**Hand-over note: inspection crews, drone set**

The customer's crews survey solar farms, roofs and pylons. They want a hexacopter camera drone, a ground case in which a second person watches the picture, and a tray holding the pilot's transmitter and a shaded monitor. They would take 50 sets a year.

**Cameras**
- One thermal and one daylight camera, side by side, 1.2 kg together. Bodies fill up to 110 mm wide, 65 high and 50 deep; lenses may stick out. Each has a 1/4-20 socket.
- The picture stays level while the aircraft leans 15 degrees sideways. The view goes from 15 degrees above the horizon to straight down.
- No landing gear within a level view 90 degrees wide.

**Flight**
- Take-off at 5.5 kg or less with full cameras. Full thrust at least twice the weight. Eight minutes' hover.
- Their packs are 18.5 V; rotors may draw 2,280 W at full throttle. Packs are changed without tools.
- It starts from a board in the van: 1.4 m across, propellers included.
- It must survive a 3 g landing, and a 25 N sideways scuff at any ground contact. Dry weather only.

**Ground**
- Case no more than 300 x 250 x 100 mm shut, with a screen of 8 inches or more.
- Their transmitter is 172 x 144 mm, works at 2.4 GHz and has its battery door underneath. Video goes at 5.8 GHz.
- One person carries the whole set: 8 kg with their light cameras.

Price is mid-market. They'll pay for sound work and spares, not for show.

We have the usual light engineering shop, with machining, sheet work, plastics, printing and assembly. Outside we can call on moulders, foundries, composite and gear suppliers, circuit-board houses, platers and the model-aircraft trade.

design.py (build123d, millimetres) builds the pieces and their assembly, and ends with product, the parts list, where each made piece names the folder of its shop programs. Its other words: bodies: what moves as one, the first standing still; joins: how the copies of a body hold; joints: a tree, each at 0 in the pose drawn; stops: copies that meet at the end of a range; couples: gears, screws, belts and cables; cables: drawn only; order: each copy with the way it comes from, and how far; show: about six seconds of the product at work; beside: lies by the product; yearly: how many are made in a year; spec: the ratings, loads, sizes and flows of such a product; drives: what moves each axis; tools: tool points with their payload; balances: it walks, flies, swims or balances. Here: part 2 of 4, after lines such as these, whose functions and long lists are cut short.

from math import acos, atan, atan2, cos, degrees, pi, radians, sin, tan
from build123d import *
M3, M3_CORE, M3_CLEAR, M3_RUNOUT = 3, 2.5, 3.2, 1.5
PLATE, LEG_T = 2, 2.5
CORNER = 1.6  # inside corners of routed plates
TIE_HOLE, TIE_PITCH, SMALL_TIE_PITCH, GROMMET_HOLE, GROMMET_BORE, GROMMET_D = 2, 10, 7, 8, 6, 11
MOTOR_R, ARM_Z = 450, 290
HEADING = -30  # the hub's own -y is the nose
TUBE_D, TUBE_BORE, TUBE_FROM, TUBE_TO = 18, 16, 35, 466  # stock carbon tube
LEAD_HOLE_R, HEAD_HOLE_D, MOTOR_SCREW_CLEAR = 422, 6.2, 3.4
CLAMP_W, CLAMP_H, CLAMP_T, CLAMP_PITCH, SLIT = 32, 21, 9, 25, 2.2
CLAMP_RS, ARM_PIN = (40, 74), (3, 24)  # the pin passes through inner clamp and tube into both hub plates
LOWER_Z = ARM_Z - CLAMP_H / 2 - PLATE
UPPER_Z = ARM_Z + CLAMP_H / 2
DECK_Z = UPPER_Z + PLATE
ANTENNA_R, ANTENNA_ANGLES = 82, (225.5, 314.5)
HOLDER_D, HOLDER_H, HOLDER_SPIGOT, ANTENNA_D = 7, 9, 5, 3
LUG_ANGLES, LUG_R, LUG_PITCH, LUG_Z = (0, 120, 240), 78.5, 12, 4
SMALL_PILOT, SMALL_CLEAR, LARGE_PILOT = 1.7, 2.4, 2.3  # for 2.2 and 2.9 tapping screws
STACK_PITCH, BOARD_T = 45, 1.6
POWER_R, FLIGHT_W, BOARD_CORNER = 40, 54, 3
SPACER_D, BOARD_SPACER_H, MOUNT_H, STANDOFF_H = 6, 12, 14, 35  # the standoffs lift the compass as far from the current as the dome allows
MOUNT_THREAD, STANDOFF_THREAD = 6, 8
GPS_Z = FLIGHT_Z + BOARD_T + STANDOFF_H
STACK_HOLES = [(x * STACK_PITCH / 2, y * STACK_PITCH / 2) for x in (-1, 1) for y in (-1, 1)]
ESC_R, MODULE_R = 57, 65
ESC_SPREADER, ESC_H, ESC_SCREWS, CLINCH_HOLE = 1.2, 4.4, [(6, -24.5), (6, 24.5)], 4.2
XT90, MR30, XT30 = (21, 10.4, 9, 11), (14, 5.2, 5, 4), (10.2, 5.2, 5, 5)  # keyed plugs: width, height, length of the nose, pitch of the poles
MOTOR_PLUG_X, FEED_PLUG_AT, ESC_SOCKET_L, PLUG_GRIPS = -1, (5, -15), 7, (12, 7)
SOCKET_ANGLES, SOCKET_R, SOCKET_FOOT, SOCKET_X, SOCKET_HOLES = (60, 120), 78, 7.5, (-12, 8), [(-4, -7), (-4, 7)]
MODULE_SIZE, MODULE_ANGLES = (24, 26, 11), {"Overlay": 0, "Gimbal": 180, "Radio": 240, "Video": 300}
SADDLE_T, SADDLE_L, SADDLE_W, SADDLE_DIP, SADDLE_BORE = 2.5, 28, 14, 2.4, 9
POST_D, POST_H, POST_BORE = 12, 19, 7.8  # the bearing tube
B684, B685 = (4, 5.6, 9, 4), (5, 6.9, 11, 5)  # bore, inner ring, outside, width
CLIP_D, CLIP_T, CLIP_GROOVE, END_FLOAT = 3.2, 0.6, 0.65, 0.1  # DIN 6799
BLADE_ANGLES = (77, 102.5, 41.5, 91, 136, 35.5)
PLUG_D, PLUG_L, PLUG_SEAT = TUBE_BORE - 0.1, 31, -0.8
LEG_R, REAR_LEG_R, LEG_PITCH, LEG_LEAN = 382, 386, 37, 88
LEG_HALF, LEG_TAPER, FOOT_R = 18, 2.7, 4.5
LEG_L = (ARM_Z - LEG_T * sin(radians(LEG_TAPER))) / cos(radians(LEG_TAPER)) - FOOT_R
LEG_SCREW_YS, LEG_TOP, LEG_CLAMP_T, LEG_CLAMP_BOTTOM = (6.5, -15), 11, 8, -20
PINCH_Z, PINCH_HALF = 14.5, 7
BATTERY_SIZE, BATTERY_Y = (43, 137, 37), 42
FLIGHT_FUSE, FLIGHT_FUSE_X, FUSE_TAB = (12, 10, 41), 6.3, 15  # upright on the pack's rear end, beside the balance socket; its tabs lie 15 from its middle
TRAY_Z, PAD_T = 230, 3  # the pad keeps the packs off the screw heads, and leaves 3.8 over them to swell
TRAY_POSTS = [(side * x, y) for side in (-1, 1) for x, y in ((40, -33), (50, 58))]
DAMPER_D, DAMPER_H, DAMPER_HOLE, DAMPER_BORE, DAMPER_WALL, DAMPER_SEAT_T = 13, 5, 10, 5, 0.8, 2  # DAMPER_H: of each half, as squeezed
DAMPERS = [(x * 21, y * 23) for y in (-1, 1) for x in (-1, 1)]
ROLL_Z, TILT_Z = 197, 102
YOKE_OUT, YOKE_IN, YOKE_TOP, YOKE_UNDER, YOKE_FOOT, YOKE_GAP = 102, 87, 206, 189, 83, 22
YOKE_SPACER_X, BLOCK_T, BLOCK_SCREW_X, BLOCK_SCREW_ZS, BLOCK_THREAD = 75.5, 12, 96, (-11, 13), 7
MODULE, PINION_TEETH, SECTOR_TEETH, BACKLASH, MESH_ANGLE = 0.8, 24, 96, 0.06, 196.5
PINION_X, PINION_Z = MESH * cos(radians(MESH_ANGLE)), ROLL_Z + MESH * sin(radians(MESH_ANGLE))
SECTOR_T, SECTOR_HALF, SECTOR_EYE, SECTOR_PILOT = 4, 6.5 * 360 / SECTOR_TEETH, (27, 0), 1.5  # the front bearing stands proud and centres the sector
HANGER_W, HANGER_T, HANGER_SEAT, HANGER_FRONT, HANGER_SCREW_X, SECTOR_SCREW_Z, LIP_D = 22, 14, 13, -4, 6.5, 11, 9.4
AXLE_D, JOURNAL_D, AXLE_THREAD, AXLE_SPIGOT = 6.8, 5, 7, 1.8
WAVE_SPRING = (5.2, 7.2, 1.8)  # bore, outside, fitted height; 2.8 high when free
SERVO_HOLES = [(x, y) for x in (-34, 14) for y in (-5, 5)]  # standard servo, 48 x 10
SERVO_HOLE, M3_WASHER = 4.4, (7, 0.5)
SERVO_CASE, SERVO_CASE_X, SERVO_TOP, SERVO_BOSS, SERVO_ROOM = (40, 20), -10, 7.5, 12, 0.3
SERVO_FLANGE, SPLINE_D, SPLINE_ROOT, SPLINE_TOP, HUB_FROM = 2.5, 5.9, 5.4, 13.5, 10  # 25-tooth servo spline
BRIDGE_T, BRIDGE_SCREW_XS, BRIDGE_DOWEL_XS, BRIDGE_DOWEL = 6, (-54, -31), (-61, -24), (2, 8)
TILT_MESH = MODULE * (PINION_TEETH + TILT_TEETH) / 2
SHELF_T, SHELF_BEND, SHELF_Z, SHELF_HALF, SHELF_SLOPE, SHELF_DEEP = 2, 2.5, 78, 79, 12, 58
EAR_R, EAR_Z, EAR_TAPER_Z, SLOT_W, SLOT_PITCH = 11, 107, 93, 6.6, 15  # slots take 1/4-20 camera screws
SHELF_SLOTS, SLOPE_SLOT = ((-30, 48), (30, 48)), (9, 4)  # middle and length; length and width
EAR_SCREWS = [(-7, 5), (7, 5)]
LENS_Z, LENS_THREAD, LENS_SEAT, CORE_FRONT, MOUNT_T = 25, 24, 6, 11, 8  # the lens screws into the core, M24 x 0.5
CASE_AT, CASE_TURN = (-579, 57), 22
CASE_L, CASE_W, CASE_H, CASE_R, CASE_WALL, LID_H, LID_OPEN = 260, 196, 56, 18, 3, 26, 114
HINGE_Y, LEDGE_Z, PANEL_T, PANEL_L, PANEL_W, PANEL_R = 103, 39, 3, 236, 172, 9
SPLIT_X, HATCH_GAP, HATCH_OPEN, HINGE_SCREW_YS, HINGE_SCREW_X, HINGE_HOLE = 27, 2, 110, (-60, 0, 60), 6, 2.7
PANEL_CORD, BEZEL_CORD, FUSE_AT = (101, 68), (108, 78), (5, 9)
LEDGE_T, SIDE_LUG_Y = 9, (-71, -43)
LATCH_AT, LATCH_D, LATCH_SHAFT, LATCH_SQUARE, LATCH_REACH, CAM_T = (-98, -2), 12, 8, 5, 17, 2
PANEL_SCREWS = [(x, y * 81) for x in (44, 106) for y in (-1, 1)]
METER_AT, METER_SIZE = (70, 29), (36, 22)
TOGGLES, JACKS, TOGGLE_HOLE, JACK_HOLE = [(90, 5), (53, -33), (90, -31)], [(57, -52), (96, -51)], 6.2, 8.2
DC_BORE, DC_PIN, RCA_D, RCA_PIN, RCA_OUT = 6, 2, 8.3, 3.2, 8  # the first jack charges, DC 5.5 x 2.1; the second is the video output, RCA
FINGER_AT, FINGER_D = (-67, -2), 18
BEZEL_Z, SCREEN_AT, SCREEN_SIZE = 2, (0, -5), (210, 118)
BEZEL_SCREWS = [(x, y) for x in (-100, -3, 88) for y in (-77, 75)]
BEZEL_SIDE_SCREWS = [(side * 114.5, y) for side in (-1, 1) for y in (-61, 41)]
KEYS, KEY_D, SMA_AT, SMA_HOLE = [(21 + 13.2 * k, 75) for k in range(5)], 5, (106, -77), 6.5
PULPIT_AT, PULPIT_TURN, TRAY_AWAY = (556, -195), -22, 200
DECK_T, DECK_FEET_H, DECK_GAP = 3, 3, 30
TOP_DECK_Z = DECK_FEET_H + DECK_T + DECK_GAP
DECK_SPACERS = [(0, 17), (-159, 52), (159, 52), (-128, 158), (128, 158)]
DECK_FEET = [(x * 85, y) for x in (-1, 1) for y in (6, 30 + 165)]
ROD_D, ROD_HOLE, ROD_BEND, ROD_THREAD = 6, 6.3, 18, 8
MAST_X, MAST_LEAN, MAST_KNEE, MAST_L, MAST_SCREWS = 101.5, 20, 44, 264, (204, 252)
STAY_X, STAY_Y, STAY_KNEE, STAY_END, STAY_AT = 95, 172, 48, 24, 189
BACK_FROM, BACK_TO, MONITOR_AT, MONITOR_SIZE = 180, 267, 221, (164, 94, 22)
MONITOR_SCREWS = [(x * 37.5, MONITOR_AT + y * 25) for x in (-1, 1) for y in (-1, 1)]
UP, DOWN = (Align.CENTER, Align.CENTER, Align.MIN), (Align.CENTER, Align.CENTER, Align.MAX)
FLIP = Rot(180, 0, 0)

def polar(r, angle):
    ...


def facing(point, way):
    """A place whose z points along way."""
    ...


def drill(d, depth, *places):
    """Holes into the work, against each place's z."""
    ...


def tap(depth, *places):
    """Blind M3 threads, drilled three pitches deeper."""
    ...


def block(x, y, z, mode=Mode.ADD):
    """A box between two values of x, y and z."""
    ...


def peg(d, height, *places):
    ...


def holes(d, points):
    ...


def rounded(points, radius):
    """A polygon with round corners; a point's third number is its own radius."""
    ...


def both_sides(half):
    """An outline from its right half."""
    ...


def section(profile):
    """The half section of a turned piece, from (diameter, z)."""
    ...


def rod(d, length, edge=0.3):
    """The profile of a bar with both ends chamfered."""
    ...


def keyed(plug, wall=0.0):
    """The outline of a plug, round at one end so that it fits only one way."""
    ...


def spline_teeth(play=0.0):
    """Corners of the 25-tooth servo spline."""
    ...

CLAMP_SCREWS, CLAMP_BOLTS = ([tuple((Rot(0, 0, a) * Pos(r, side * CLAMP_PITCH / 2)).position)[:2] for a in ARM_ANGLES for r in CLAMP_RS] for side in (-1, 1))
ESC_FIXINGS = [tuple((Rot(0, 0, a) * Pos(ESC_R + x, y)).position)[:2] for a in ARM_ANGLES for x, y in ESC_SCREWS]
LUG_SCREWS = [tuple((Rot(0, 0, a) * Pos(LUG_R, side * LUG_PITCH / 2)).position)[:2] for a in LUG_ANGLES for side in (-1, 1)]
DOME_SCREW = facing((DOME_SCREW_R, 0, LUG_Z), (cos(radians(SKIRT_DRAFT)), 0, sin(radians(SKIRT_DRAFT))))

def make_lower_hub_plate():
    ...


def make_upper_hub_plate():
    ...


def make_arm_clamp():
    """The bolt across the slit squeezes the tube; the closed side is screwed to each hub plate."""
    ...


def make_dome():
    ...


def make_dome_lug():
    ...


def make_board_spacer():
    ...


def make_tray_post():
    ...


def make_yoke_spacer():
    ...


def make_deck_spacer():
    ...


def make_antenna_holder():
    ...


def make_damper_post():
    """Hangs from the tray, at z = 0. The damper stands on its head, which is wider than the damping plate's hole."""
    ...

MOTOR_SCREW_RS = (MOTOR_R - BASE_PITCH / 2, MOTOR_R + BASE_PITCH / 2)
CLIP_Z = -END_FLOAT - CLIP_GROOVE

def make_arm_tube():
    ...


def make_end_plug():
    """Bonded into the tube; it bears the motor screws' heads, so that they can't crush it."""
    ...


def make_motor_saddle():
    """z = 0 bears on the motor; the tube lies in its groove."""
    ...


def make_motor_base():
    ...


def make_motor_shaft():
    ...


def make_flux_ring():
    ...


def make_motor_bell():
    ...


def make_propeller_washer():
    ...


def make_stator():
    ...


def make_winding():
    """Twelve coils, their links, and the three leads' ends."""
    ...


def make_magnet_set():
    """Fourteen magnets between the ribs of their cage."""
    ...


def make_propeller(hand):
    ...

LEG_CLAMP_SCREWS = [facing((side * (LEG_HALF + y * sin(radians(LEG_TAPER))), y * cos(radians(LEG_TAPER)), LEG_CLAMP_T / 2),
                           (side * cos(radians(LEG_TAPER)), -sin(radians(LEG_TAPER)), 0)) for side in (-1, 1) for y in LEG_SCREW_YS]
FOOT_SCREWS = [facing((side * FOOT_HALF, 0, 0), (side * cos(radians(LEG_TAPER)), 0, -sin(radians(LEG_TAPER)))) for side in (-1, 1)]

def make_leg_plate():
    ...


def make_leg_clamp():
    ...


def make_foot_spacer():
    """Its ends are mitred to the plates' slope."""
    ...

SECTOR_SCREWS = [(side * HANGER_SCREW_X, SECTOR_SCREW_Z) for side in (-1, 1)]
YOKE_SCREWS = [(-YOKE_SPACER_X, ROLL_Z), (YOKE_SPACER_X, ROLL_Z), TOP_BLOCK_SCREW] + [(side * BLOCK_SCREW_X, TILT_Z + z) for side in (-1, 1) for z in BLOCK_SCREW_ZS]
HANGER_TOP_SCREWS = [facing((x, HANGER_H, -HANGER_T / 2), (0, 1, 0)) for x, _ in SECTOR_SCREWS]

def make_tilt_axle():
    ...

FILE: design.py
def make_camera_shelf():
    top, corner = EAR_Z + EAR_R, SHELF_HALF - SHELF_SLOPE
    inset = SHELF_T * tan(radians(22.5))
    with BuildPart() as p:
        outer = both_sides([(corner, SHELF_Z, SHELF_BEND + SHELF_T), (SHELF_HALF, SHELF_Z + SHELF_SLOPE, SHELF_BEND + SHELF_T), (SHELF_HALF, top, 0)])
        inner = both_sides([(corner - inset, SHELF_Z + SHELF_T, SHELF_BEND), (SHELF_HALF - SHELF_T, SHELF_Z + SHELF_SLOPE + inset, SHELF_BEND), (SHELF_HALF - SHELF_T, top, 0)])
        extrude(Plane.XZ * (rounded(outer, 0) - rounded(inner, 0)), SHELF_DEEP / 2, both=True)
        with BuildSketch(Plane.YZ):
            add(ear_outline(0))
            holes(M3_CLEAR, [(0, TILT_Z)] + [(y, TILT_Z + z) for y, z in EAR_SCREWS])
        extrude(amount=SHELF_HALF, both=True, mode=Mode.INTERSECT)
        with BuildSketch(Plane.XY.offset(SHELF_Z)):
            for x, length in SHELF_SLOTS:
                with Locations(*[(x, k * SLOT_PITCH) for k in (-1, 0, 1)]):
                    SlotOverall(length, SLOT_W)
        extrude(amount=SHELF_T, mode=Mode.SUBTRACT)
        for side in (-1, 1):
            with BuildSketch(Plane(Pos(side * (SHELF_HALF - SHELF_SLOPE / 2), 0, SHELF_Z + SHELF_SLOPE / 2) * Rot(0, -side * 45, 0))):
                with GridLocations(0, SLOT_PITCH, 1, 2):
                    SlotOverall(*SLOPE_SLOT)
            extrude(amount=SHELF_T, mode=Mode.SUBTRACT)
    return p.part


def ear_outline(bottom):
    return rounded(both_sides([(SHELF_DEEP / 2, bottom, 0), (SHELF_DEEP / 2, EAR_TAPER_Z + 2, 4), (EAR_R - 2, EAR_Z + EAR_R, 8)]), 0)


# ---------------------------------------------------------------- ground case and tray: made pieces
HINGE_SCREWS = {side: [(SPLIT_X + side * HINGE_SCREW_X, y) for y in HINGE_SCREW_YS] for side in (-1, 1)}


def make_lid_bezel():
    with BuildPart() as p:
        with BuildSketch():
            RectangleRounded(PANEL_L + 2, PANEL_W + 2, PANEL_R)
            with Locations(SCREEN_AT):
                RectangleRounded(*SCREEN_SIZE, CORNER, mode=Mode.SUBTRACT)
            holes(M3_CLEAR, BEZEL_SCREWS)
            holes(SMALL_CLEAR, BEZEL_SIDE_SCREWS)
            holes(KEY_D + 0.5, KEYS)
            holes(SMA_HOLE, [SMA_AT])
            holes(GROMMET_HOLE, [BEZEL_CORD])
        extrude(amount=PANEL_T)
    return p.part


def make_switch_panel():
    left = SPLIT_X + HATCH_GAP / 2
    with BuildPart() as p:
        with BuildSketch():
            add(rounded([(left, -PANEL_W / 2, 1), (PANEL_L / 2, -PANEL_W / 2), (PANEL_L / 2, PANEL_W / 2), (left, PANEL_W / 2, 1)], PANEL_R))
            with Locations(METER_AT):
                RectangleRounded(*METER_SIZE, CORNER, mode=Mode.SUBTRACT)
            holes(M3_CLEAR, PANEL_SCREWS)
            holes(TOGGLE_HOLE, TOGGLES)
            holes(JACK_HOLE, JACKS)
            holes(GROMMET_HOLE, [PANEL_CORD])
            holes(HINGE_HOLE, HINGE_SCREWS[1])
        extrude(amount=PANEL_T)
    return p.part


def make_battery_hatch():
    right = SPLIT_X - HATCH_GAP / 2
    with BuildPart() as p:
        with BuildSketch():
            add(rounded([(-PANEL_L / 2, -PANEL_W / 2), (right, -PANEL_W / 2, 1), (right, PANEL_W / 2, 1), (-PANEL_L / 2, PANEL_W / 2)], PANEL_R))
            holes(FINGER_D, [FINGER_AT])
            holes(LATCH_D + 0.2, [LATCH_AT])
            holes(HINGE_HOLE, HINGE_SCREWS[-1])
        extrude(amount=PANEL_T)
    return p.part


DECK_EDGE = [(0, 12, 250), (100, -11, 40), (131, -11, 12), (131, 34, 3), (174, 44, 12), (157, 150, 50), (132, 184, 30)]
MAST_FEET = [(side * MAST_X, 0) for side in (-1, 1)] + [(side * STAY_X, STAY_Y) for side in (-1, 1)]


def make_lower_deck():
    with BuildPart() as p:
        with BuildSketch():
            add(rounded(both_sides(DECK_EDGE + [(102, 186, 6), (98, 204, 8)]), 0))
            holes(M3_CLEAR, DECK_SPACERS + DECK_FEET + MAST_FEET)
            with Locations((0, 112)):  # reaches the transmitter's battery
                RectangleRounded(110, 80, 12, mode=Mode.SUBTRACT)
        extrude(amount=DECK_T)
    return p.part


def make_upper_deck():
    with BuildPart() as p:
        with BuildSketch():
            add(rounded(both_sides(DECK_EDGE + [(88, 186, 3), (88, 42, 12)]), 0))
            holes(M3_CLEAR, DECK_SPACERS)
            holes(ROD_HOLE, MAST_FEET)
        extrude(amount=DECK_T)
    return p.part


def make_monitor_plate():
    with BuildPart() as p:
        with BuildSketch():
            with Locations((0, (BACK_FROM + BACK_TO) / 2)):
                RectangleRounded(2 * MAST_X + 9, BACK_TO - BACK_FROM, 4)
            with Locations(*[(side * 92, y) for side in (-1, 1) for y in (207, 249)]):
                SlotOverall(20, 4, rotation=90, mode=Mode.SUBTRACT)
            holes(M3_CLEAR, MONITOR_SCREWS + [(side * MAST_X, y) for side in (-1, 1) for y in MAST_SCREWS] + [(side * STAY_X, STAY_AT) for side in (-1, 1)])
        extrude(amount=DECK_T)
    return p.part


MAST = Pos(0, 0, MAST_KNEE) * Rot(90 - MAST_LEAN, 0, 0)  # y runs up the posts, z faces the pilot
MAST_PATH = [(0, 0, 0), (0, 0, MAST_KNEE), tuple((MAST * Pos(0, MAST_L, 0)).position)]
MAST_HOLES = [MAST * Pos(0, y, ROD_D / 2) for y in MAST_SCREWS]
STAY_PATH = [(0, STAY_Y, 0), (0, STAY_Y, STAY_KNEE), *[tuple((MAST * Pos(0, STAY_AT, ROD_D / 2 - back)).position) for back in (STAY_END, 0)]]
STAY_ENDS = [Pos(0, STAY_Y, 0) * FLIP, MAST * Pos(0, STAY_AT, ROD_D / 2)]


def make_bent_rod(path, threads, cross_holes=()):
    with BuildPart() as p:
        with BuildLine() as line:
            FilletPolyline(*path, radius=ROD_BEND)
        with BuildSketch(Plane(origin=path[0])):
            Circle(ROD_D / 2)
        sweep(path=line.wire())
        tap(ROD_THREAD, *threads)
        for place in cross_holes:
            drill(M3, ROD_D, place)
    return p.part


def make_monitor_post():
    return make_bent_rod(MAST_PATH, [FLIP], MAST_HOLES)


def make_monitor_stay():
    return make_bent_rod(STAY_PATH, STAY_ENDS)


# ---------------------------------------------------------------- standard parts
def make_screw(length, head):
    """M3 with a "cap" (ISO 4762) or "button" (ISO 7380) head."""
    top = {"cap": [(5.5, 0), (5.5, 2.7), (5, 3), (0, 3)], "button": [(5.7, 0), (5.7, 0.25), (5.2, 0.66), (3.9, 1.3), (2.4, 1.65), (0, 1.65)]}[head]
    with BuildPart() as p:
        revolve(section([(0, -length), (2.3, -length), (M3, 0.36 - length), (M3, 0), *top]), Axis.Z)
        with BuildSketch(Plane.XY.offset(top[-1][1])):
            RegularPolygon(1.25 if head == "cap" else 1, 6, major_radius=False)
        extrude(amount=-1.6 if head == "cap" else -1, mode=Mode.SUBTRACT)
    return p.part


def make_tapping_screw(d, length):
    head, high = {2.2: (4.2, 1.8), 2.9: (5.5, 2.4)}[d]
    with BuildPart() as p:
        revolve(section([(0, -length), (0.2 * d, -length), (d, 0.8 * d - length), (d, 0), (head, 0), (head, 0.55 * high), (0.65 * head, high), (0, high)]), Axis.Z)
    return p.part


def make_grub_screw():
    with BuildPart() as p:
        revolve(section([(0, -6), (2.3, -6), (M3, -5.64), (M3, 0), (0, 0)]), Axis.Z)
        with BuildSketch():
            RegularPolygon(0.75, 6, major_radius=False)
        extrude(amount=-2.3, mode=Mode.SUBTRACT)
    return p.part


def make_nut(kind):
    with BuildPart() as p:
        with BuildSketch():
            RegularPolygon(2.75, 6, major_radius=False)
        extrude(amount=2.4)
        if kind == "lock":
            revolve(section([(0, 2.4), (5.2, 2.4), (5.2, 3.2), (4.4, 4), (0, 4)]), Axis.Z)
        if kind == "dome":
            revolve(section([(0, 2.4), (5.2, 2.4), (5.2, 3.6), (4.5, 4.8), (2.6, 5.7), (0, 6)]), Axis.Z)
        drill(M3, 3.6 if kind == "dome" else 4, FLIP)
    return p.part


def make_washer():
    with BuildPart() as p:
        Cylinder(M3_WASHER[0] / 2, M3_WASHER[1], align=UP)
        drill(M3_CLEAR, M3_WASHER[1], FLIP)
    return p.part


def make_dowel(d, length):
    """ISO 2338."""
    with BuildPart() as p:
        revolve(section(rod(d, length, d / 10)), Axis.Z)
    return p.part


def make_spring_pin(d, length):
    """ISO 8752, as fitted."""
    with BuildPart() as p:
        revolve(section(rod(d, length)), Axis.Z)
        drill(0.6 * d, length, FLIP)
    return p.part


def make_clinch_nut():
    with BuildPart() as p:
        revolve(section([(M3, -0.9), (CLINCH_HOLE, -0.9), (CLINCH_HOLE, 0), (6.3, 0), (6.3, 1.5), (M3, 1.5)]), Axis.Z)
    return p.part


def make_wave_spring():
    bore, outside, height = WAVE_SPRING
    with BuildPart() as p:
        Cylinder(outside / 2, height, align=UP)
        drill(bore, height, FLIP)
    return p.part


def make_hinge_screw():
    """ISO 7380 M2.5 x 6."""
    with BuildPart() as p:
        revolve(section([(0, -6), (1.9, -6), (2.5, -5.7), (2.5, 0), (4.7, 0), (4.7, 0.2), (4.3, 0.56), (3.2, 1.1), (1.9, 1.4), (0, 1.4)]), Axis.Z)
        with BuildSketch(Plane.XY.offset(1.4)):
            RegularPolygon(0.75, 6, major_radius=False)
        extrude(amount=-0.9, mode=Mode.SUBTRACT)
    return p.part


def make_circlip():
    with BuildPart() as p:
        with BuildSketch():
            Circle(3.5)
            Circle(CLIP_D / 2, mode=Mode.SUBTRACT)
            Rectangle(4, 2.7, align=(Align.MIN, Align.CENTER), mode=Mode.SUBTRACT)
        extrude(amount=CLIP_T)
    return p.part


def make_bearing_ring(bearing, outer):
    bore, inner, outside, width = bearing
    with BuildPart() as p:
        with BuildSketch():
            Circle((outside if outer else inner) / 2)
            Circle((inner + 0.03 if outer else bore) / 2, mode=Mode.SUBTRACT)
        extrude(amount=width)
        if outer:  # the shields lie below the faces
            drill(outside - 1.6, 0.3, Pos(0, 0, width), FLIP)
    return p.part


# ---------------------------------------------------------------- bought units of the aircraft
def make_servo():
    """z = 0 is the flange's face on the output side."""
    with BuildPart() as p:
        with BuildSketch(Plane.XY.offset(-29.5)):
            with Locations((SERVO_CASE_X, 0)):
                RectangleRounded(*SERVO_CASE, 2)
        extrude(amount=29.5 + SERVO_TOP)
        with BuildSketch(Plane.XY.offset(-24)):  # the seam of the bottom cover
            with Locations((SERVO_CASE_X, 0)):
                RectangleRounded(*SERVO_CASE, 2)
                RectangleRounded(*[size - 0.8 for size in SERVO_CASE], 1.6, mode=Mode.SUBTRACT)
        extrude(amount=0.5, mode=Mode.SUBTRACT)
        drill(3.4, 1, *[Pos(SERVO_CASE_X + x * 16.5, y * 6.5, -29.5) * FLIP for x in (-1, 1) for y in (-1, 1)])
        with BuildSketch():
            with Locations((SERVO_CASE_X, 0)):
                RectangleRounded(54, 19, 1.5)
            holes(SERVO_HOLE, SERVO_HOLES)
        extrude(amount=-SERVO_FLANGE)
        peg(SERVO_BOSS, 2, (0, 0, SERVO_TOP))
        drill(6.1, 7, (0, 0, 9.5))
    return p.part


def make_servo_output():
    with BuildPart() as p:
        peg(6, 7, (0, 0, 2.5))
        with BuildSketch(Plane.XY.offset(9.5)):
            Polygon(*spline_teeth(0.02), align=None)
        extrude(amount=SPLINE_TOP - 9.5)
        drill(M3, 9.5, (0, 0, SPLINE_TOP))
    return p.part


def make_day_camera():
    """Its 1/4-20 socket is at the origin."""
    with BuildPart() as p:
        block((-17, 17), (-12, 21), (0, 32))
        fillet(p.edges(), 1.5)
        peg(16, 5, facing((0, -12, 16), (0, -1, 0)))
        drill(9, 2, facing((0, -17, 16), (0, -1, 0)))
        with BuildSketch(Plane.XZ.offset(4)):  # the seam of the front cover
            with Locations((0, 16)):
                Rectangle(36, 34)
                RectangleRounded(33, 31, 1, mode=Mode.SUBTRACT)
        extrude(amount=0.6, mode=Mode.SUBTRACT)
        drill(6.35, 7, FLIP, Pos(0, 10, 32))
    return p.part


def make_thermal_camera():
    with BuildPart() as p:
        with BuildSketch(Plane.XZ.offset(CORE_FRONT)):
            with Locations((0, 24.5)):
                RectangleRounded(43, 49, 7)
        extrude(amount=-38)
        drill(LENS_THREAD, LENS_SEAT + 1.5, facing((0, -CORE_FRONT, LENS_Z), (0, -1, 0)))
        drill(6.35, 7, FLIP)
    return p.part


def make_lens_mount():
    with BuildPart() as p:
        with BuildSketch(Plane.XZ.offset(CORE_FRONT)):
            with Locations((0, LENS_Z)):
                RectangleRounded(43, 48, 5)
                Circle(LENS_THREAD / 2 + 0.1, mode=Mode.SUBTRACT)
        extrude(amount=MOUNT_T)
        drill(3.5, 1.5, *[facing((x * 17, -CORE_FRONT - MOUNT_T, LENS_Z + z * 19), (0, -1, 0)) for x in (-1, 1) for z in (-1, 1)])
    return p.part


def make_thermal_lens():
    with BuildPart() as p:
        barrel = [(37, 0), (37, 11), (32, 12), (32, 20), (34, 21), (34, 28), (28, 28), (26, 25), (14, 26), (0, 26.5)]
        revolve(section([(0, -MOUNT_T - LENS_SEAT), (LENS_THREAD, -MOUNT_T - LENS_SEAT), (LENS_THREAD, 0), *barrel]), Axis.Z)
    return p.part


def make_camera_screw():
    with BuildPart() as p:
        revolve(section([(0, -7), (5.4, -7), (6.35, -6.5), (6.35, 0), (12, 0), (12, 2), (11, 2.5), (0, 2.5)]), Axis.Z)
        block((-6, 6), (-0.7, 0.7), (1.2, 2.5), Mode.SUBTRACT)
    return p.part


def make_module(length, width, height):
    """A cased or sleeved unit that is stuck down with foam tape."""
    with BuildPart() as p:
        Box(length, width, height, align=UP)
        fillet(p.edges().filter_by(Axis.Z), 2)
    return p.part


MOTOR_PLUG = Pos(MOTOR_PLUG_X, 0, ESC_H + MR30[1] / 2) * Rot(0, 0, 180) * Plane.YZ.location  # the sockets' mouths on a speed controller
FEED_PLUG = Pos(*FEED_PLUG_AT, ESC_H + ESC_SOCKET_L)
BATTERY_PLUG = Pos(SOCKET_X[1], 0, SOCKET_FOOT + XT90[1] / 2) * Plane.YZ.location
SOCKET_WALL = 0.8


def socket(plug, mouth, length):
    extrude(mouth * keyed(plug), -length)
    extrude(mouth * keyed(plug, SOCKET_WALL), -plug[2], mode=Mode.SUBTRACT)


def make_plug(plug, grip):
    """z = 0 meets the socket's mouth."""
    with BuildPart() as p:
        extrude(keyed(plug), grip)
        extrude(keyed(plug, SOCKET_WALL - 0.02), -plug[2])
    return p.part


def make_speed_controller():
    """Heat spreader with two ears, transistors, board, processor, capacitor and sockets; x points outward."""
    with BuildPart() as p:
        with BuildSketch():
            Rectangle(20, 38)
            with Locations((ESC_SCREWS[0][0], 0)):
                SlotCenterToCenter(2 * ESC_SCREWS[1][1], 7, rotation=90)
            holes(M3_CLEAR, ESC_SCREWS)
        extrude(amount=ESC_SPREADER)
        for x in (-5, 5):
            for y in (-12, 0, 12):
                block((x - 3, x + 3), (y - 2.5, y + 2.5), (ESC_SPREADER, ESC_H - BOARD_T))
        block((-11, 11), (-21, 21), (ESC_H - BOARD_T, ESC_H))
        block((-9, -3), (-14, -8), (ESC_H, ESC_H + 1.2))
        peg(10, 18, facing((-9, 14, ESC_H + 4.8), (1, 0, 0)))
        socket(MR30, MOTOR_PLUG, ESC_SOCKET_L)
        socket(XT30, FEED_PLUG, ESC_SOCKET_L)
    return p.part


def make_satellite_receiver():
    with BuildPart() as p:
        with BuildSketch():
            RectangleRounded(FLIGHT_W, FLIGHT_W, BOARD_CORNER)
            holes(M3_CLEAR, STACK_HOLES)
        extrude(amount=BOARD_T)
        with BuildSketch(Plane.XY.offset(BOARD_T)):
            RectangleRounded(25, 25, 2)
        extrude(amount=4)
        block((-8, 8), (-6, 6), (-2.4, 0))
        block((21, 27), (8, 16), (-4.3, 0))
    return p.part


def make_stud_pillar(d, height, depth):
    """M3 stud below, M3 thread above."""
    with BuildPart() as p:
        revolve(section([(0, -6), (M3, -6), (M3, 0), (d, 0), (d, height), (0, height)]), Axis.Z)
        drill(M3, depth, (0, 0, height))
    return p.part


def make_damper():
    """Two hollow balls with the damping plate in their waist, z = 0 at the plate's underside: the lower one carries the load, the upper one the rebound."""
    t = DAMPER_WALL
    outside = [(DAMPER_BORE, -DAMPER_H), (DAMPER_HOLE, -DAMPER_H), (DAMPER_D, 1.5 - DAMPER_H), (DAMPER_D, -1), (DAMPER_D - 1, 0), (DAMPER_HOLE, 0)]
    hollow = [(0, t - DAMPER_H), (DAMPER_HOLE - t, t - DAMPER_H), (DAMPER_D - 2 * t, 1.5 + t / 2 - DAMPER_H), (DAMPER_D - 2 * t, -1 - t / 2), (DAMPER_HOLE - 2 * t, -t / 2)]
    with BuildPart() as p:
        for half, mode in ((outside, Mode.ADD), (hollow, Mode.SUBTRACT)):
            revolve(section(half + [(d, PLATE - z) for d, z in reversed(half)]), Axis.Z, mode=mode)
    return p.part


def make_battery():
    with BuildPart() as p:
        Box(*BATTERY_SIZE, align=UP)
        fillet(p.edges(), 3)
        block((-8.7, 8.7), (BATTERY_SIZE[1] / 2 - 7, BATTERY_SIZE[1] / 2), (4, 9.8), Mode.SUBTRACT)  # balance socket, JST XH with six poles
    return p.part


def make_battery_strap():
    wide, high = 2 * BATTERY_SIZE[0], BATTERY_SIZE[2] + PAD_T + PLATE
    with BuildPart() as p:
        with BuildSketch(Plane.XZ):
            add(rounded(both_sides([(wide / 2 + 1, -1, 1), (wide / 2 + 1, high + 1, 4)]), 0))
            add(rounded(both_sides([(wide / 2, 0, 0), (wide / 2, high, 3)]), 0), mode=Mode.SUBTRACT)
        extrude(amount=8, both=True)
    return p.part


def make_battery_socket():
    """XT90 on its holder, its mouth toward +x."""
    with BuildPart() as p:
        block(SOCKET_X, (-XT90[0] / 2, XT90[0] / 2), (0, SOCKET_FOOT + 0.4))
        socket(XT90, BATTERY_PLUG, SOCKET_X[1] - SOCKET_X[0])
        drill(M3, AXLE_THREAD, *[Pos(x, y, 0) * FLIP for x, y in SOCKET_HOLES])
    return p.part


def make_lead_grommet():
    """Its flanges follow the arm tube."""
    with BuildPart() as p:
        with BuildSketch(Plane.YZ.offset(LEAD_HOLE_R)):
            Circle(TUBE_D / 2 + 0.8)
            Circle(TUBE_BORE / 2 - 0.8, mode=Mode.SUBTRACT)
        extrude(amount=GROMMET_D, both=True)
        with Locations(facing((LEAD_HOLE_R, 0, 0), (0, -1, 0))):
            Cylinder(GROMMET_D / 2, TUBE_D, align=UP, mode=Mode.INTERSECT)
            Cylinder(GROMMET_BORE / 2, TUBE_D, align=UP, mode=Mode.SUBTRACT)
        add(make_arm_tube(), mode=Mode.SUBTRACT)
    return p.part


def make_panel_grommet():
    half = [(GROMMET_BORE, -1.2), (GROMMET_D - 1, -1.2), (GROMMET_D, 0), (GROMMET_HOLE, 0)]
    with BuildPart() as p:
        revolve(section(half + [(d, PANEL_T - z) for d, z in reversed(half)]), Axis.Z)
    return p.part


def make_whip(d, length):
    with BuildPart() as p:
        Cylinder(d / 2, length, align=UP)
        fillet(p.edges().sort_by(Axis.Z)[-1], d / 3)
    return p.part


# ---------------------------------------------------------------- bought units of the case and the tray
OPEN = Pos(0, HINGE_Y, CASE_H) * Rot(-LID_OPEN, 0, 0) * Pos(0, -HINGE_Y, 0)
KNUCKLES = ((44, 56), (85, 97))


def shell_outline(z, inset):
    with BuildSketch(Plane.XY.offset(z), mode=Mode.PRIVATE) as s:
        RectangleRounded(CASE_L - 2 * inset, CASE_W - 2 * inset, max(CASE_R - inset, 10 - inset / 4))
    return s.sketch.face()


def make_case_base():
    rim, front = CASE_H - 4, -CASE_W / 2
    with BuildPart() as p:
        loft([shell_outline(0, 10), shell_outline(rim, 6)])
        fillet(p.edges().group_by(Axis.Z)[0], 4)
        extrude(shell_outline(rim, 0), 4)
        for side in (-1, 1):
            for x in (54, 84):  # ribs beside the latches
                extrude(Plane.YZ.offset(side * x) * rounded([(front + 11, 4), (front - 2, 16), (front - 2, CASE_H), (front + 11, CASE_H)], 0), 2, both=True)
            block((side * 56, side * 82), (front - 1, front + 8), (rim - 5, rim))  # the ledge that the latch hooks under
            block((side * (CASE_L / 2 - 7), side * (CASE_L / 2 + 2.5)), SIDE_LUG_Y, (rim - 2, CASE_H))  # strap lug
            peg(7, 2, facing((side * 51, front + 2, 48), (side, 0, 0)))  # the handle's pin
            block((side * 36, side * 51), (front - 2, front + 9), (44, rim))  # the handle's eyes
            for a, b in KNUCKLES:
                block((side * a, side * b), (-front - 6, HINGE_Y), (rim - 4, CASE_H))
                peg(9, b - a, facing((side * a, HINGE_Y, CASE_H), (side, 0, 0)))
            peg(3, 31, facing((side * 55, HINGE_Y, CASE_H), (side, 0, 0)))
            stop = [tuple((OPEN * Pos(0, HINGE_Y + 2, z)).position)[1:] for z in (5, 9)]
            extrude(Plane.YZ.offset(side * 70.5) * rounded([*stop, (HINGE_Y + 2, 43), (HINGE_Y - 13, 40), (HINGE_Y - 13, 51), (HINGE_Y + 1, 51)], 0), 12, both=True)
        peg(16, 6, facing((0, front + 8, 41), (0, -1, 0)))  # pressure valve
        with BuildSketch(Plane.XZ.offset(CASE_W / 2 - 6)):  # the handle, folded down
            add(rounded(both_sides([(49, 12, 10), (49, 44, 0), (38, 44, 0), (38, 22, 4)]), 0))
        extrude(amount=9)
        loft([shell_outline(CASE_WALL, 10 + CASE_WALL), shell_outline(CASE_H, 6 + CASE_WALL)], mode=Mode.SUBTRACT)
        extrude(shell_outline(LEDGE_Z, 9) - shell_outline(LEDGE_Z, 21), -LEDGE_T)
        extrude(shell_outline(CASE_H, 3.7) - shell_outline(CASE_H, 5.7), 0.5)  # squeezes the lid's seal by a fifth
        drill(LARGE_PILOT, 8, *[(x, y, LEDGE_Z) for x, y in PANEL_SCREWS])
    return p.part

def make_case_lid():
    """Drawn shut; z = 0 is the parting."""
    front = -CASE_W / 2
    with BuildPart() as p:
        loft([shell_outline(4, 6), shell_outline(LID_H, 9)])
        fillet(p.edges().group_by(Axis.Z)[-1], 4)
        extrude(shell_outline(0, 0), 4)
        for side in (-1, 1):
            block((side * 57, side * 84), (-front - 6, HINGE_Y), (0, 4.5))
            peg(9, 27, facing((side * 57, HINGE_Y, 0), (side, 0, 0)))
            block((side * 59, side * 82), (HINGE_Y - 2, HINGE_Y + 2), (0, 9))
            drill(3.1, 27, facing((side * 84, HINGE_Y, 0), (side, 0, 0)))
            block((side * 58, side * 80), (front - 9, front + 8), (2, 13))  # latch
            block((side * 58, side * 80), (front - 9, front - 5), (-12, 2))
            block((side * (CASE_L / 2 - 7), side * (CASE_L / 2 + 2.5)), SIDE_LUG_Y, (0.2, 6))  # strap lug
            for x in (52, 86):
                block((side * (x - 2), side * (x + 2)), (front - 6, front + 8), (0.2, 15))
            with BuildSketch():  # padlock eye
                with Locations((side * 95, front - 3)):
                    Circle(6.5)
                    Circle(3, mode=Mode.SUBTRACT)
            extrude(amount=4)
        loft([shell_outline(0, 6 + CASE_WALL), shell_outline(LID_H - CASE_WALL, 9 + CASE_WALL)], mode=Mode.SUBTRACT)
        extrude(shell_outline(0, 2.5) - shell_outline(0, 7), 2.5, mode=Mode.SUBTRACT)
        peg(8, LID_H - CASE_WALL - BEZEL_Z - PANEL_T + 1, *[(x, y, BEZEL_Z + PANEL_T) for x, y in BEZEL_SCREWS])
        drill(LARGE_PILOT, 9, *[Pos(x, y, BEZEL_Z + PANEL_T) * FLIP for x, y in BEZEL_SCREWS])
        peg(5, LID_H - CASE_WALL - BEZEL_Z - PANEL_T + 1, *[(x, y, BEZEL_Z + PANEL_T) for x, y in BEZEL_SIDE_SCREWS])
        drill(SMALL_PILOT, 9, *[Pos(x, y, BEZEL_Z + PANEL_T) * FLIP for x, y in BEZEL_SIDE_SCREWS])
    return p.part


def make_lid_seal():
    with BuildPart() as p:
        extrude(shell_outline(0, 2.5) - shell_outline(0, 7), 2.5)
    return p.part


def make_display():
    with BuildPart() as p:
        Box(SCREEN_SIZE[0] + 12, SCREEN_SIZE[1] + 10, 6, align=UP)
        block((-50, 50), (-20, 30), (6, 13))  # its driver board
    return p.part


def make_key_strip():
    with BuildPart() as p:
        block((KEYS[0][0] - 6, KEYS[-1][0] + 6), (KEYS[0][1] - 6, KEYS[0][1] + 6), (0, 4))
        peg(KEY_D, PANEL_T + 1.5, *[Pos(x, y, 0) * FLIP for x, y in KEYS])
    return p.part


def make_panel_socket(d, flange):
    """DC jack for the charger's 5.5 x 2.1 plug, with its flange on z = 0 and its nut behind the panel."""
    with BuildPart() as p:
        revolve(section([(0, -12), (d, -12), (d, 0), (flange, 0), (flange, 1.5), (d, 1.5), (d, 2.5), (DC_BORE, 2.5), (DC_BORE, -7), (DC_PIN, -7), (DC_PIN, 1), (0, 1)]), Axis.Z)
    return p.part


def make_video_socket(d, flange):
    """RCA phono socket on the same bush, which the charger's plug can't enter."""
    with BuildPart() as p:
        revolve(section([(0, -12), (d, -12), (d, 0), (flange, 0), (flange, 1.5), (RCA_D, 1.5), (RCA_D, RCA_OUT), (RCA_PIN, RCA_OUT), (RCA_PIN, -3), (0, -3)]), Axis.Z)
    return p.part


SMA_D, SMA_OUT = 6.35, 8


def make_antenna_socket():
    """SMA jack, 1/4-36: its flange is behind the bezel, and 6 mm of thread stand free of the nut for the antenna, which comes off to shut the lid."""
    with BuildPart() as p:
        revolve(section([(0, -12), (4, -12), (4, -PANEL_T - 2), (9, -PANEL_T - 2), (9, -PANEL_T), (SMA_D, -PANEL_T), (SMA_D, SMA_OUT - 0.5), (SMA_D - 1, SMA_OUT), (4.6, SMA_OUT),
                         (4.6, SMA_OUT - 1.9), (0, SMA_OUT - 1.9)]), Axis.Z)
    return p.part


CAM_Z = -PANEL_T - LEDGE_T  # the cam's top, under the case's ledge


def make_latch_housing():
    with BuildPart() as p:
        revolve(section([(LATCH_SHAFT + 0.1, CAM_Z + 0.1), (LATCH_D, CAM_Z + 0.1), (LATCH_D, 0), (18, 0), (17, 1.5), (LATCH_SHAFT + 0.1, 1.5)]), Axis.Z)
    return p.part


def make_latch_knob():
    with BuildPart() as p:
        revolve(section([(0, CAM_Z), (LATCH_SHAFT, CAM_Z), (LATCH_SHAFT, 1.5), (14, 1.5), (13, 4), (0, 4)]), Axis.Z)
        extrude(Plane.XZ * rounded(both_sides([(7, 2, 0), (11, 4, 1), (11, 10, 3)]), 0), 2, both=True)
        with BuildSketch(Plane.XY.offset(CAM_Z)):
            Rectangle(LATCH_SQUARE, LATCH_SQUARE)
        extrude(amount=-CAM_T)
        drill(M3, AXLE_THREAD, Pos(0, 0, CAM_Z - CAM_T) * FLIP)
    return p.part


def make_latch_cam():
    with BuildPart() as p:
        with BuildSketch(Plane.XY.offset(CAM_Z)):
            add(rounded([(-LATCH_REACH, -5, 3), (5.5, -5), (5.5, 5), (-LATCH_REACH, 5, 3)], 2))
        extrude(amount=-CAM_T)
        chamfer(p.edges().group_by(Axis.Z)[-1], 0.8)  # it rides under the ledge
        block((-LATCH_SQUARE / 2, LATCH_SQUARE / 2), (-LATCH_SQUARE / 2, LATCH_SQUARE / 2), (CAM_Z - CAM_T, CAM_Z), Mode.SUBTRACT)
    return p.part


def make_flat_nut(d, flats):
    with BuildPart() as p:
        with BuildSketch():
            RegularPolygon(flats / 2, 6, major_radius=False)
            Circle(d / 2, mode=Mode.SUBTRACT)
        extrude(amount=2)
    return p.part


def make_toggle_switch():
    with BuildPart() as p:
        block((-6.5, 6.5), (-4, 4), (-13, -3))
        block((-5, 5), (-0.4, 0.4), (-18.1, -13))
        revolve(section([(0, -3), (6, -3), (6, 5), (2.7, 5), (3.2, 13.5), (2, 14.6), (0, 14.7)]), Axis.Z)
    return p.part


def make_voltmeter():
    with BuildPart() as p:
        with BuildSketch():
            RectangleRounded(METER_SIZE[0] - 0.3, METER_SIZE[1] - 0.3, 2)
        extrude(amount=-14)
        Box(METER_SIZE[0] + 3, METER_SIZE[1] + 3, 1.5, align=UP)
    return p.part


def make_hinge_leaf(side):
    """Half a piano hinge, its pin on the y axis. The fixed knuckles have stops that the other leaf meets."""
    with BuildPart() as p:
        block((side * 2.1, side * 9), (-80, 80), (-2, -1.2))
        for k in range(side < 0, 10, 2):
            peg(4, 15.8, facing((0, 16 * k - 79.9, 0), (0, 1, 0)))
            block((0, side * 3), (16 * k - 79.9, 16 * k - 64.1), (-2, -1.2))
            if side > 0:
                with Locations(Rot(0, HATCH_OPEN, 0) * Pos(-2.25, 16 * k - 72, -0.3)):
                    Box(2.5, 15.8, 1.8)
        if side > 0:
            peg(1.6, 159, facing((0, -79.9, 0), (0, 1, 0)))
        else:
            drill(1.7, 160, facing((0, 80, 0), (0, 1, 0)))
        drill(HINGE_HOLE, 2, *[(side * HINGE_SCREW_X, y, -1) for y in HINGE_SCREW_YS])
    return p.part


def make_deck_foot():
    with BuildPart() as p:
        revolve(section([(0, -DECK_FEET_H), (10, -DECK_FEET_H), (12, 0), (M3, 0), (M3, 6), (0, 6)]), Axis.Z)
    return p.part


STICKS, RADIO_TOP = [(-52, 146), (52, 146)], 50
CONSOLE = Pos(0, 120, RADIO_TOP + 8) * Rot(degrees(atan(6 / 66)), 0, 0)  # its sloping top


def make_transmitter():
    with BuildPart() as p:
        extrude(rounded(both_sides([(86, 44, 12), (86, 168, 14), (66, 188, 14)]), 0), RADIO_TOP)
        extrude(Plane.YZ * rounded([(40, 34), (92, 34), (112, RADIO_TOP), (40, RADIO_TOP)], 0), 90, both=True, mode=Mode.SUBTRACT)
        extrude(Plane.YZ * rounded([(44, 30), (44, 42), (100, RADIO_TOP), (114, RADIO_TOP), (114, 30)], 0), 37, both=True)  # the display's pod
        for side in (-1, 1):  # fairings beside the console
            extrude(Plane.XZ.offset(-186) * rounded([(side * 21.2, RADIO_TOP), (side * 44, RADIO_TOP), (side * 21.2, RADIO_TOP + 10)], 0), 12, (0, -1, 0))
        for x, y in ((-80, 160), (-68, 176), (58, 180), (72, 170)):  # switches
            peg(3, 24, facing((x, y, RADIO_TOP - 3), (x / 400, 0.25, 1)))
    return p.part


def make_transmitter_face():
    """Stick surrounds, trim levers, console, knobs and antenna."""
    with BuildPart() as p:
        with BuildSketch(Plane.XY.offset(RADIO_TOP)):
            with Locations(*STICKS):
                Circle(25)
            add(rounded(both_sides([(30, 101), (56, 120), (40, 165)]), 4))
        extrude(amount=3)
        drill(36, 2, *[(x, y, RADIO_TOP + 3) for x, y in STICKS])
        extrude(Plane.YZ * rounded([(116, RADIO_TOP), (120, RADIO_TOP + 8), (186, RADIO_TOP + 14), (186, RADIO_TOP)], 0), 21, both=True)
        peg(11, 12, (-13, 178, RADIO_TOP + 10), (13, 178, RADIO_TOP + 10))
        block((-15, 15), (112, 122), (RADIO_TOP + 3, RADIO_TOP + 10), Mode.SUBTRACT)  # the power slider's recess
        for side in (-1, 1):
            block((side * 39, side * 49), (115, 118), (RADIO_TOP + 2, RADIO_TOP + 5.5))
            block((side * 23.5, side * 26.5), (141, 151), (RADIO_TOP + 2, RADIO_TOP + 5.5))
        peg(6, 62, facing((12, 184, RADIO_TOP + 11), (1, 0.3, 0.2)))
    return p.part


def make_power_slider():
    with BuildPart() as p:
        extrude(Plane.YZ * rounded([(113, 0, 0), (113, 3, 1), (121.5, 5.5, 0.5), (121.5, 0, 0)], 0), 12, both=True)
    return p.part


def make_strap_eye():
    with BuildPart() as p:
        Cylinder(6, 2, align=UP)
        with Locations(Pos(0, 0, 5.5) * Rot(0, 90, 0)):
            Cylinder(4.5, 5)
            Cylinder(2.2, 5, mode=Mode.SUBTRACT)
    return p.part


def make_transmitter_window():
    with BuildPart() as p:
        extrude(Plane.YZ * rounded([(47, 42.43), (47, 43.4), (97, 50.5), (97, 49.57)], 0), 34, both=True)
    return p.part


def make_key_field():
    with BuildPart() as p:
        with BuildSketch():
            RectangleRounded(44, 42, 7)
        extrude(amount=1)
        revolve(section([(20, 1), (30, 1), (28, 2.5), (22, 2.5)]), Axis.Z)
        with BuildSketch(Plane.XY.offset(1)):  # parts the ring into four keys
            with PolarLocations(12.5, 4, 45):
                Rectangle(6, 1)
        extrude(amount=2, mode=Mode.SUBTRACT)
        peg(12, 1.5, (0, 0, 1))
    return p.part


def make_stick():
    with BuildPart() as p:
        revolve(section([(0, 0), (12, 0), (4, 6), (4, 12), (8, 13), (8, 28), (6, 30), (0, 30)]), Axis.Z)
    return p.part


def make_monitor():
    """With its sun hood open; z = 0 is its back."""
    w, h, t = MONITOR_SIZE
    with BuildPart() as p:
        with BuildSketch():
            RectangleRounded(w, h, 5)
        extrude(amount=t)
        block((-72, 72), (-33, 41), (t - 1, t), Mode.SUBTRACT)  # the screen lies in a stepped frame
        block((-64, 64), (-26, 38), (t - 3, t), Mode.SUBTRACT)
        block((-32, 32), (-h / 2 - 4, -h / 2), (3, t - 3))
        with Locations(Pos(0, h / 2 - 2, t - 1) * Rot(53, 0, 0)):
            with Locations((0, 37, 0)):
                Box(w - 4, 78, 2)
        fillet(p.edges().filter_by(lambda e: abs(e.length - 2) < 0.01 and e.center().Z > t + 50), 9)
        for side in (-1, 1):
            extrude(Plane.YZ.offset(side * (w / 2 - 3)) * rounded([(-h / 2 + 4, t - 1, 0), (h / 2 - 3, t - 1, 0), (h / 2 + 24, t + 38, 0), (-20, t + 30, 8)], 0), 1, both=True)
        drill(M3, 6, *[Pos(x, y - MONITOR_AT, 0) * FLIP for x, y in MONITOR_SCREWS])
    return p.part


# ---------------------------------------------------------------- places
HUB = Rot(0, 0, HEADING)
ACROSS, UPRIGHT = Plane.YZ.location, Plane.XZ.location  # z along +x and along -y; y is up in both
ARMS = [Rot(0, 0, 60 * k) * Pos(0, 0, ARM_Z) for k in range(6)]
ARM_CLAMPS = [arm * Pos(r - CLAMP_T / 2, 0, 0) * ACROSS for arm in ARMS for r in CLAMP_RS]
MOTORS = [arm * Pos(MOTOR_R, 0, TUBE_D / 2 + SADDLE_T) for arm in ARMS]
ROTORS = [motor * Rot(0, 0, BLADE_ANGLES[k] - 60 * k) for k, motor in enumerate(MOTORS)]
MOTOR_BEARING_ZS = (0, POST_H - B684[3])
LEG_ARMS = (3, 5, 1)
LEGS = [ARMS[3] * Pos(LEG_R, 0, 0), ARMS[5] * Pos(LEG_R, 0, 0), ARMS[1] * Pos(REAR_LEG_R, 0, 0) * Rot(0, 0, 180)]  # the rear leg leans outward
LEG_CLAMPS = [leg * Pos(side * LEG_PITCH / 2 - LEG_CLAMP_T / 2, 0, 0) * ACROSS for leg in LEGS for side in (-1, 1)]
LEG_PLATES = [leg * side for leg in LEGS for side in (Pos(0, -LEG_HALF, 0) * Rot(90 + LEG_TAPER, 0, 0), Pos(0, LEG_HALF, 0) * Rot(90 - LEG_TAPER, 0, 0) * Pos(0, 0, -LEG_T))]
FEET = [leg * Pos(-LEG_LEAN, 0, -LEG_L * cos(radians(LEG_TAPER))) * Rot(0, 0, 90) for leg in LEGS]
LEG_SCREWS = [place * screw * Pos(0, 0, LEG_T) for place in LEG_CLAMPS for screw in LEG_CLAMP_SCREWS]
FOOT_BOLTS = [foot * screw * Pos(0, 0, LEG_T) for foot in FEET for screw in FOOT_SCREWS]
PINCHES = [[place * facing((side * PINCH_HALF, PINCH_Z + 0.5, LEG_CLAMP_T / 2), (side, 0, 0)) for place in LEG_CLAMPS] for side in (1, -1)]
DECK = HUB * Pos(0, 0, DECK_Z)
CONTROLLERS = [arm * Pos(ESC_R, 0, DECK_Z - ARM_Z) for arm in ARMS]
MODULES = {name: HUB * Rot(0, 0, a) * Pos(MODULE_R, 0, LOWER_Z + PLATE) for name, a in MODULE_ANGLES.items()}
SOCKETS = [HUB * Rot(0, 0, a) * Pos(SOCKET_R, 0, LOWER_Z + PLATE) for a in SOCKET_ANGLES]
HOLDERS = [HUB * Pos(*polar(ANTENNA_R, a), LOWER_Z + PLATE) for a in ANTENNA_ANGLES]
BATTERY_Z = TRAY_Z + PLATE + PAD_T

YOKE_FRONT, YOKE_REAR = HUB * Pos(0, -YOKE_GAP / 2, 0) * UPRIGHT, HUB * Pos(0, YOKE_GAP / 2, 0) * UPRIGHT  # the plates' inner faces
HANGER = HUB * Pos(0, HANGER_FRONT, ROLL_Z) * UPRIGHT
ROLL_SERVO = YOKE_REAR * Pos(PINION_X, PINION_Z, -PLATE)
PINION_PLACE = ROLL_SERVO * Rot(0, 0, MESH_ANGLE + 180 / PINION_TEETH)
BRIDGE = YOKE_FRONT * Pos(PINION_X, PINION_Z, PLATE + BRIDGE_T)
SIDES = [HUB * Pos(0, 0, TILT_Z) * Rot(0, 0, turn) for turn in (0, 180)]  # right and left; x points outward along the tilt axis
INWARD = Rot(0, 0, 180) * ACROSS
PIVOTS = [side * Pos(YOKE_OUT - BLOCK_T, 0, 0) * INWARD for side in SIDES]
TILT_SERVO = SIDES[0] * Pos(YOKE_OUT, 0, TILT_MESH) * INWARD * Rot(0, 0, -90)
TILT_PINION_PLACE = TILT_SERVO * Rot(0, 0, 180 / PINION_TEETH)
SHELF_TOP = HUB * Pos(0, 0, SHELF_Z + SHELF_T)

CASE = Pos(*CASE_AT) * Rot(0, 0, CASE_TURN)
LID = CASE * OPEN
PANEL = CASE * Pos(0, 0, LEDGE_Z + PANEL_T)
HATCH_PIN = PANEL * Pos(SPLIT_X, 0, 2)
LATCH = PANEL * Pos(*LATCH_AT)
PULPIT = Pos(*PULPIT_AT) * Rot(0, 0, PULPIT_TURN)
FLOOR_DECK = PULPIT * Pos(0, 0, DECK_FEET_H + DECK_T)
BACK = FLOOR_DECK * MAST * Pos(0, 0, ROD_D / 2)
MONITOR = BACK * Pos(0, MONITOR_AT, DECK_T)

HINGE_PLACES = [PANEL * Pos(x, y, 0) for side in (1, -1) for x, y in HINGE_SCREWS[side]]
WASHERS = {
    **{f"{axis} servo washers": [servo * Pos(x, y, -SERVO_FLANGE) * FLIP for x, y in SERVO_HOLES] for axis, servo in (("roll", ROLL_SERVO), ("tilt", TILT_SERVO))},
    "axle washers": [YOKE_FRONT * Pos(0, ROLL_Z, PLATE), YOKE_REAR * Pos(0, ROLL_Z, -PLATE) * FLIP],
    "cam washer": [LATCH * Pos(0, 0, CAM_Z - CAM_T) * FLIP],
}
ON_WASHERS = {use: [place * Pos(0, 0, M3_WASHER[1]) for place in places] for use, places in WASHERS.items()}
LOCKNUTS = {"clamp nuts": [DECK * Pos(x, y, 0) for x, y in CLAMP_BOLTS], "pinch nuts": PINCHES[1], "servo nuts": [ROLL_SERVO * Pos(x, y, PLATE) for x, y in SERVO_HOLES]}

# Every M3 x 8 and M3 x 6 button head, by its use
SCREWS_8 = {
    "post top": [HUB * Pos(x, y, LOWER_Z + PLATE) for x, y in TRAY_POSTS],
    "post bottom": [HUB * Pos(x, y, TRAY_Z) * FLIP for x, y in TRAY_POSTS],
    "clamp bottom": [HUB * Pos(x, y, LOWER_Z) * FLIP for x, y in CLAMP_SCREWS],
    "clamp top": [DECK * Pos(x, y, 0) for x, y in CLAMP_SCREWS],
    "damper": [HUB * Pos(x, y, TRAY_Z + PLATE) for x, y in DAMPERS],
    "leg": LEG_SCREWS,
    "socket": [place * Pos(x, y, -PLATE) * FLIP for place in SOCKETS for x, y in SOCKET_HOLES],
    "stack top": [HUB * Pos(x, y, GPS_Z + BOARD_T) for x, y in STACK_HOLES],
    "hanger": [HANGER * screw * Pos(0, 0, PLATE) for screw in HANGER_TOP_SCREWS],
    "sector": [HANGER * Pos(x, y, SECTOR_T) for x, y in SECTOR_SCREWS],
    "yoke front": [YOKE_FRONT * Pos(x, z, PLATE) for x, z in YOKE_SCREWS],
    "yoke rear": [YOKE_REAR * Pos(x, z, -PLATE) * FLIP for x, z in YOKE_SCREWS],
    "bridge": [YOKE_FRONT * Pos(x, ROLL_Z, 0) * FLIP for x in BRIDGE_SCREW_XS],
    "tilt servo": ON_WASHERS["tilt servo washers"],
    "tilt axle": [side * Pos(SHELF_HALF - SHELF_T, 0, 0) * INWARD for side in SIDES],
    "ear": [SIDES[0] * Pos(SHELF_HALF - SHELF_T, y, z) * INWARD for y, z in EAR_SCREWS],
    "lower deck": [PULPIT * Pos(x, y, DECK_FEET_H) * FLIP for x, y in DECK_SPACERS + MAST_FEET],
    "upper deck": [PULPIT * Pos(x, y, TOP_DECK_Z + DECK_T) for x, y in DECK_SPACERS],
    "back": [BACK * Pos(side * x, y, DECK_T) for side in (-1, 1) for x, y in ((MAST_X, MAST_SCREWS[0]), (MAST_X, MAST_SCREWS[1]), (STAY_X, STAY_AT))],
    "monitor": [BACK * Pos(x, y, 0) * FLIP for x, y in MONITOR_SCREWS],
}
SCREWS_6 = {
    "stack bottom": [HUB * Pos(x, y, UPPER_Z) * FLIP for x, y in STACK_HOLES],
    "foot": FOOT_BOLTS,
    "controller": [DECK * Pos(x, y, ESC_SPREADER) for x, y in ESC_FIXINGS],
    "roll axle": ON_WASHERS["axle washers"],
    "cam": ON_WASHERS["cam washer"],
}
TAPPERS_LARGE = {
    "dome": [DECK * Rot(0, 0, a) * DOME_SCREW for a in LUG_ANGLES],
    "panel": [PANEL * Pos(x, y, 0) for x, y in PANEL_SCREWS],
    "bezel": [LID * Pos(x, y, BEZEL_Z) * FLIP for x, y in BEZEL_SCREWS],
}
TAPPERS_SMALL = {
    "lug": [HUB * Pos(x, y, UPPER_Z) * FLIP for x, y in LUG_SCREWS],
    "bezel side": [LID * Pos(x, y, BEZEL_Z) * FLIP for x, y in BEZEL_SIDE_SCREWS],
}
BEARINGS_685 = [HANGER * Pos(0, 0, SECTOR_PILOT - B685[3]), HANGER * Pos(0, 0, -HANGER_SEAT), BRIDGE * Pos(0, 0, -B685[3]), *[pivot * Pos(0, 0, -B685[3]) for pivot in PIVOTS]]


def everywhere(uses):
    return [place for places in uses.values() for place in places]


if __name__ == "__main__":
    arm_tube, end_plug, motor_saddle = make_arm_tube(), make_end_plug(), make_motor_saddle()
    motor_base, motor_shaft, flux_ring, motor_bell = make_motor_base(), make_motor_shaft(), make_flux_ring(), make_motor_bell()
    stator, winding, magnet_set, propeller_washer = make_stator(), make_winding(), make_magnet_set(), make_propeller_washer()
    left_propeller, right_propeller, grub_screw, circlip = make_propeller(1), make_propeller(-1), make_grub_screw(), make_circlip()
    leg_plate, leg_clamp, foot_spacer, dome_lug = make_leg_plate(), make_leg_clamp(), make_foot_spacer(), make_dome_lug()
    board_spacer, tray_post, yoke_spacer, deck_spacer = make_board_spacer(), make_tray_post(), make_yoke_spacer(), make_deck_spacer()
    antenna_holder, antenna, speed_controller, module = make_antenna_holder(), make_whip(ANTENNA_D, 70), make_speed_controller(), make_module(*MODULE_SIZE)
    rubber_mount, standoff, damper = make_stud_pillar(8, MOUNT_H, MOUNT_THREAD), make_stud_pillar(5.5, STANDOFF_H, STANDOFF_THREAD), make_damper()
    battery, battery_strap, battery_socket, battery_plug = make_battery(), make_battery_strap(), make_battery_socket(), make_plug(XT90, PLUG_GRIPS[0])
    flight_fuse = make_module(*FLIGHT_FUSE)
    motor_plug, feed_plug, damper_post = make_plug(MR30, PLUG_GRIPS[1]), make_plug(XT30, PLUG_GRIPS[1]), make_damper_post()
    arm_pin, bridge_dowel, clinch_nut = make_spring_pin(*ARM_PIN), make_dowel(*BRIDGE_DOWEL), make_clinch_nut()
    tilt_axle, servo, servo_output, camera_screw = make_tilt_axle(), make_servo(), make_servo_output(), make_camera_screw()
    monitor_post, monitor_stay, monitor_antenna, deck_foot = make_monitor_post(), make_monitor_stay(), make_whip(5, 80), make_deck_foot()
    toggle_switch, switch_nut, jack_nut = make_toggle_switch(), make_flat_nut(6, 8), make_flat_nut(8, 10)
    arm_clamp, stick, key_field = make_arm_clamp(), make_stick(), make_key_field()
    outer_684, inner_684, outer_685, inner_685 = (make_bearing_ring(size, outer) for size in (B684, B685) for outer in (True, False))
    cap_16, cap_20 = (make_screw(length, "cap") for length in (16, 20))
    button_6, button_8, button_10, button_12, button_16, button_25, button_30 = (make_screw(length, "button") for length in (6, 8, 10, 12, 16, 25, 30))
    locknut, dome_nut, washer, hinge_screw, hinge_nut = make_nut("lock"), make_nut("dome"), make_washer(), make_hinge_screw(), make_flat_nut(2.5, 5)
    lead_grommet, panel_grommet = make_lead_grommet(), make_panel_grommet()
    large_tapper, small_tapper = make_tapping_screw(2.9, 9.5), make_tapping_screw(2.2, 6.5)

    assembly = Compound(children=[
        HUB * Pos(0, 0, LOWER_Z) * make_lower_hub_plate(),  # Lower hub plate-1
        HUB * Pos(0, 0, UPPER_Z) * make_upper_hub_plate(),  # Upper hub plate-1
        *[place * arm_clamp for place in ARM_CLAMPS],  # Arm clamp
        *[arm * Pos(CLAMP_RS[0], 0, -ARM_PIN[1] / 2) * arm_pin for arm in ARMS],  # Arm pin
        *[HUB * Pos(x, y, LOWER_Z) * FLIP * button_30 for x, y in CLAMP_BOLTS],  # Clamp bolt
        *[place * locknut for place in everywhere(LOCKNUTS)],  # Locknut
        DECK * make_dome(),  # Dome-1
        *[DECK * Rot(0, 0, a) * dome_lug for a in LUG_ANGLES],  # Dome lug
        *[arm * arm_tube for arm in ARMS],  # Arm tube
        *[arm * lead_grommet for arm in ARMS],  # Lead grommet
        *[arm * Pos(TUBE_TO, 0, 0) * ACROSS * end_plug for arm in ARMS],  # End plug
        *[motor * FLIP * motor_saddle for motor in MOTORS],  # Motor saddle
        *[arm * Pos(r, 0, PLUG_SEAT) * FLIP * cap_16 for arm in ARMS for r in MOTOR_SCREW_RS],  # Motor screw
        *[motor * motor_base for motor in MOTORS],  # Motor base
        *[motor * stator for motor in MOTORS],  # Stator
        *[motor * winding for motor in MOTORS],  # Winding
        *[motor * Pos(0, 0, z) * outer_684 for motor in MOTORS for z in MOTOR_BEARING_ZS],  # Motor bearing outer
        *[motor * Pos(0, 0, z) * inner_684 for motor in MOTORS for z in MOTOR_BEARING_ZS],  # Motor bearing inner
        *[rotor * motor_shaft for rotor in ROTORS],  # Motor shaft
        *[motor * Pos(0, 0, CLIP_Z) * circlip for motor in MOTORS],  # Circlip
        *[rotor * motor_bell for rotor in ROTORS],  # Motor bell
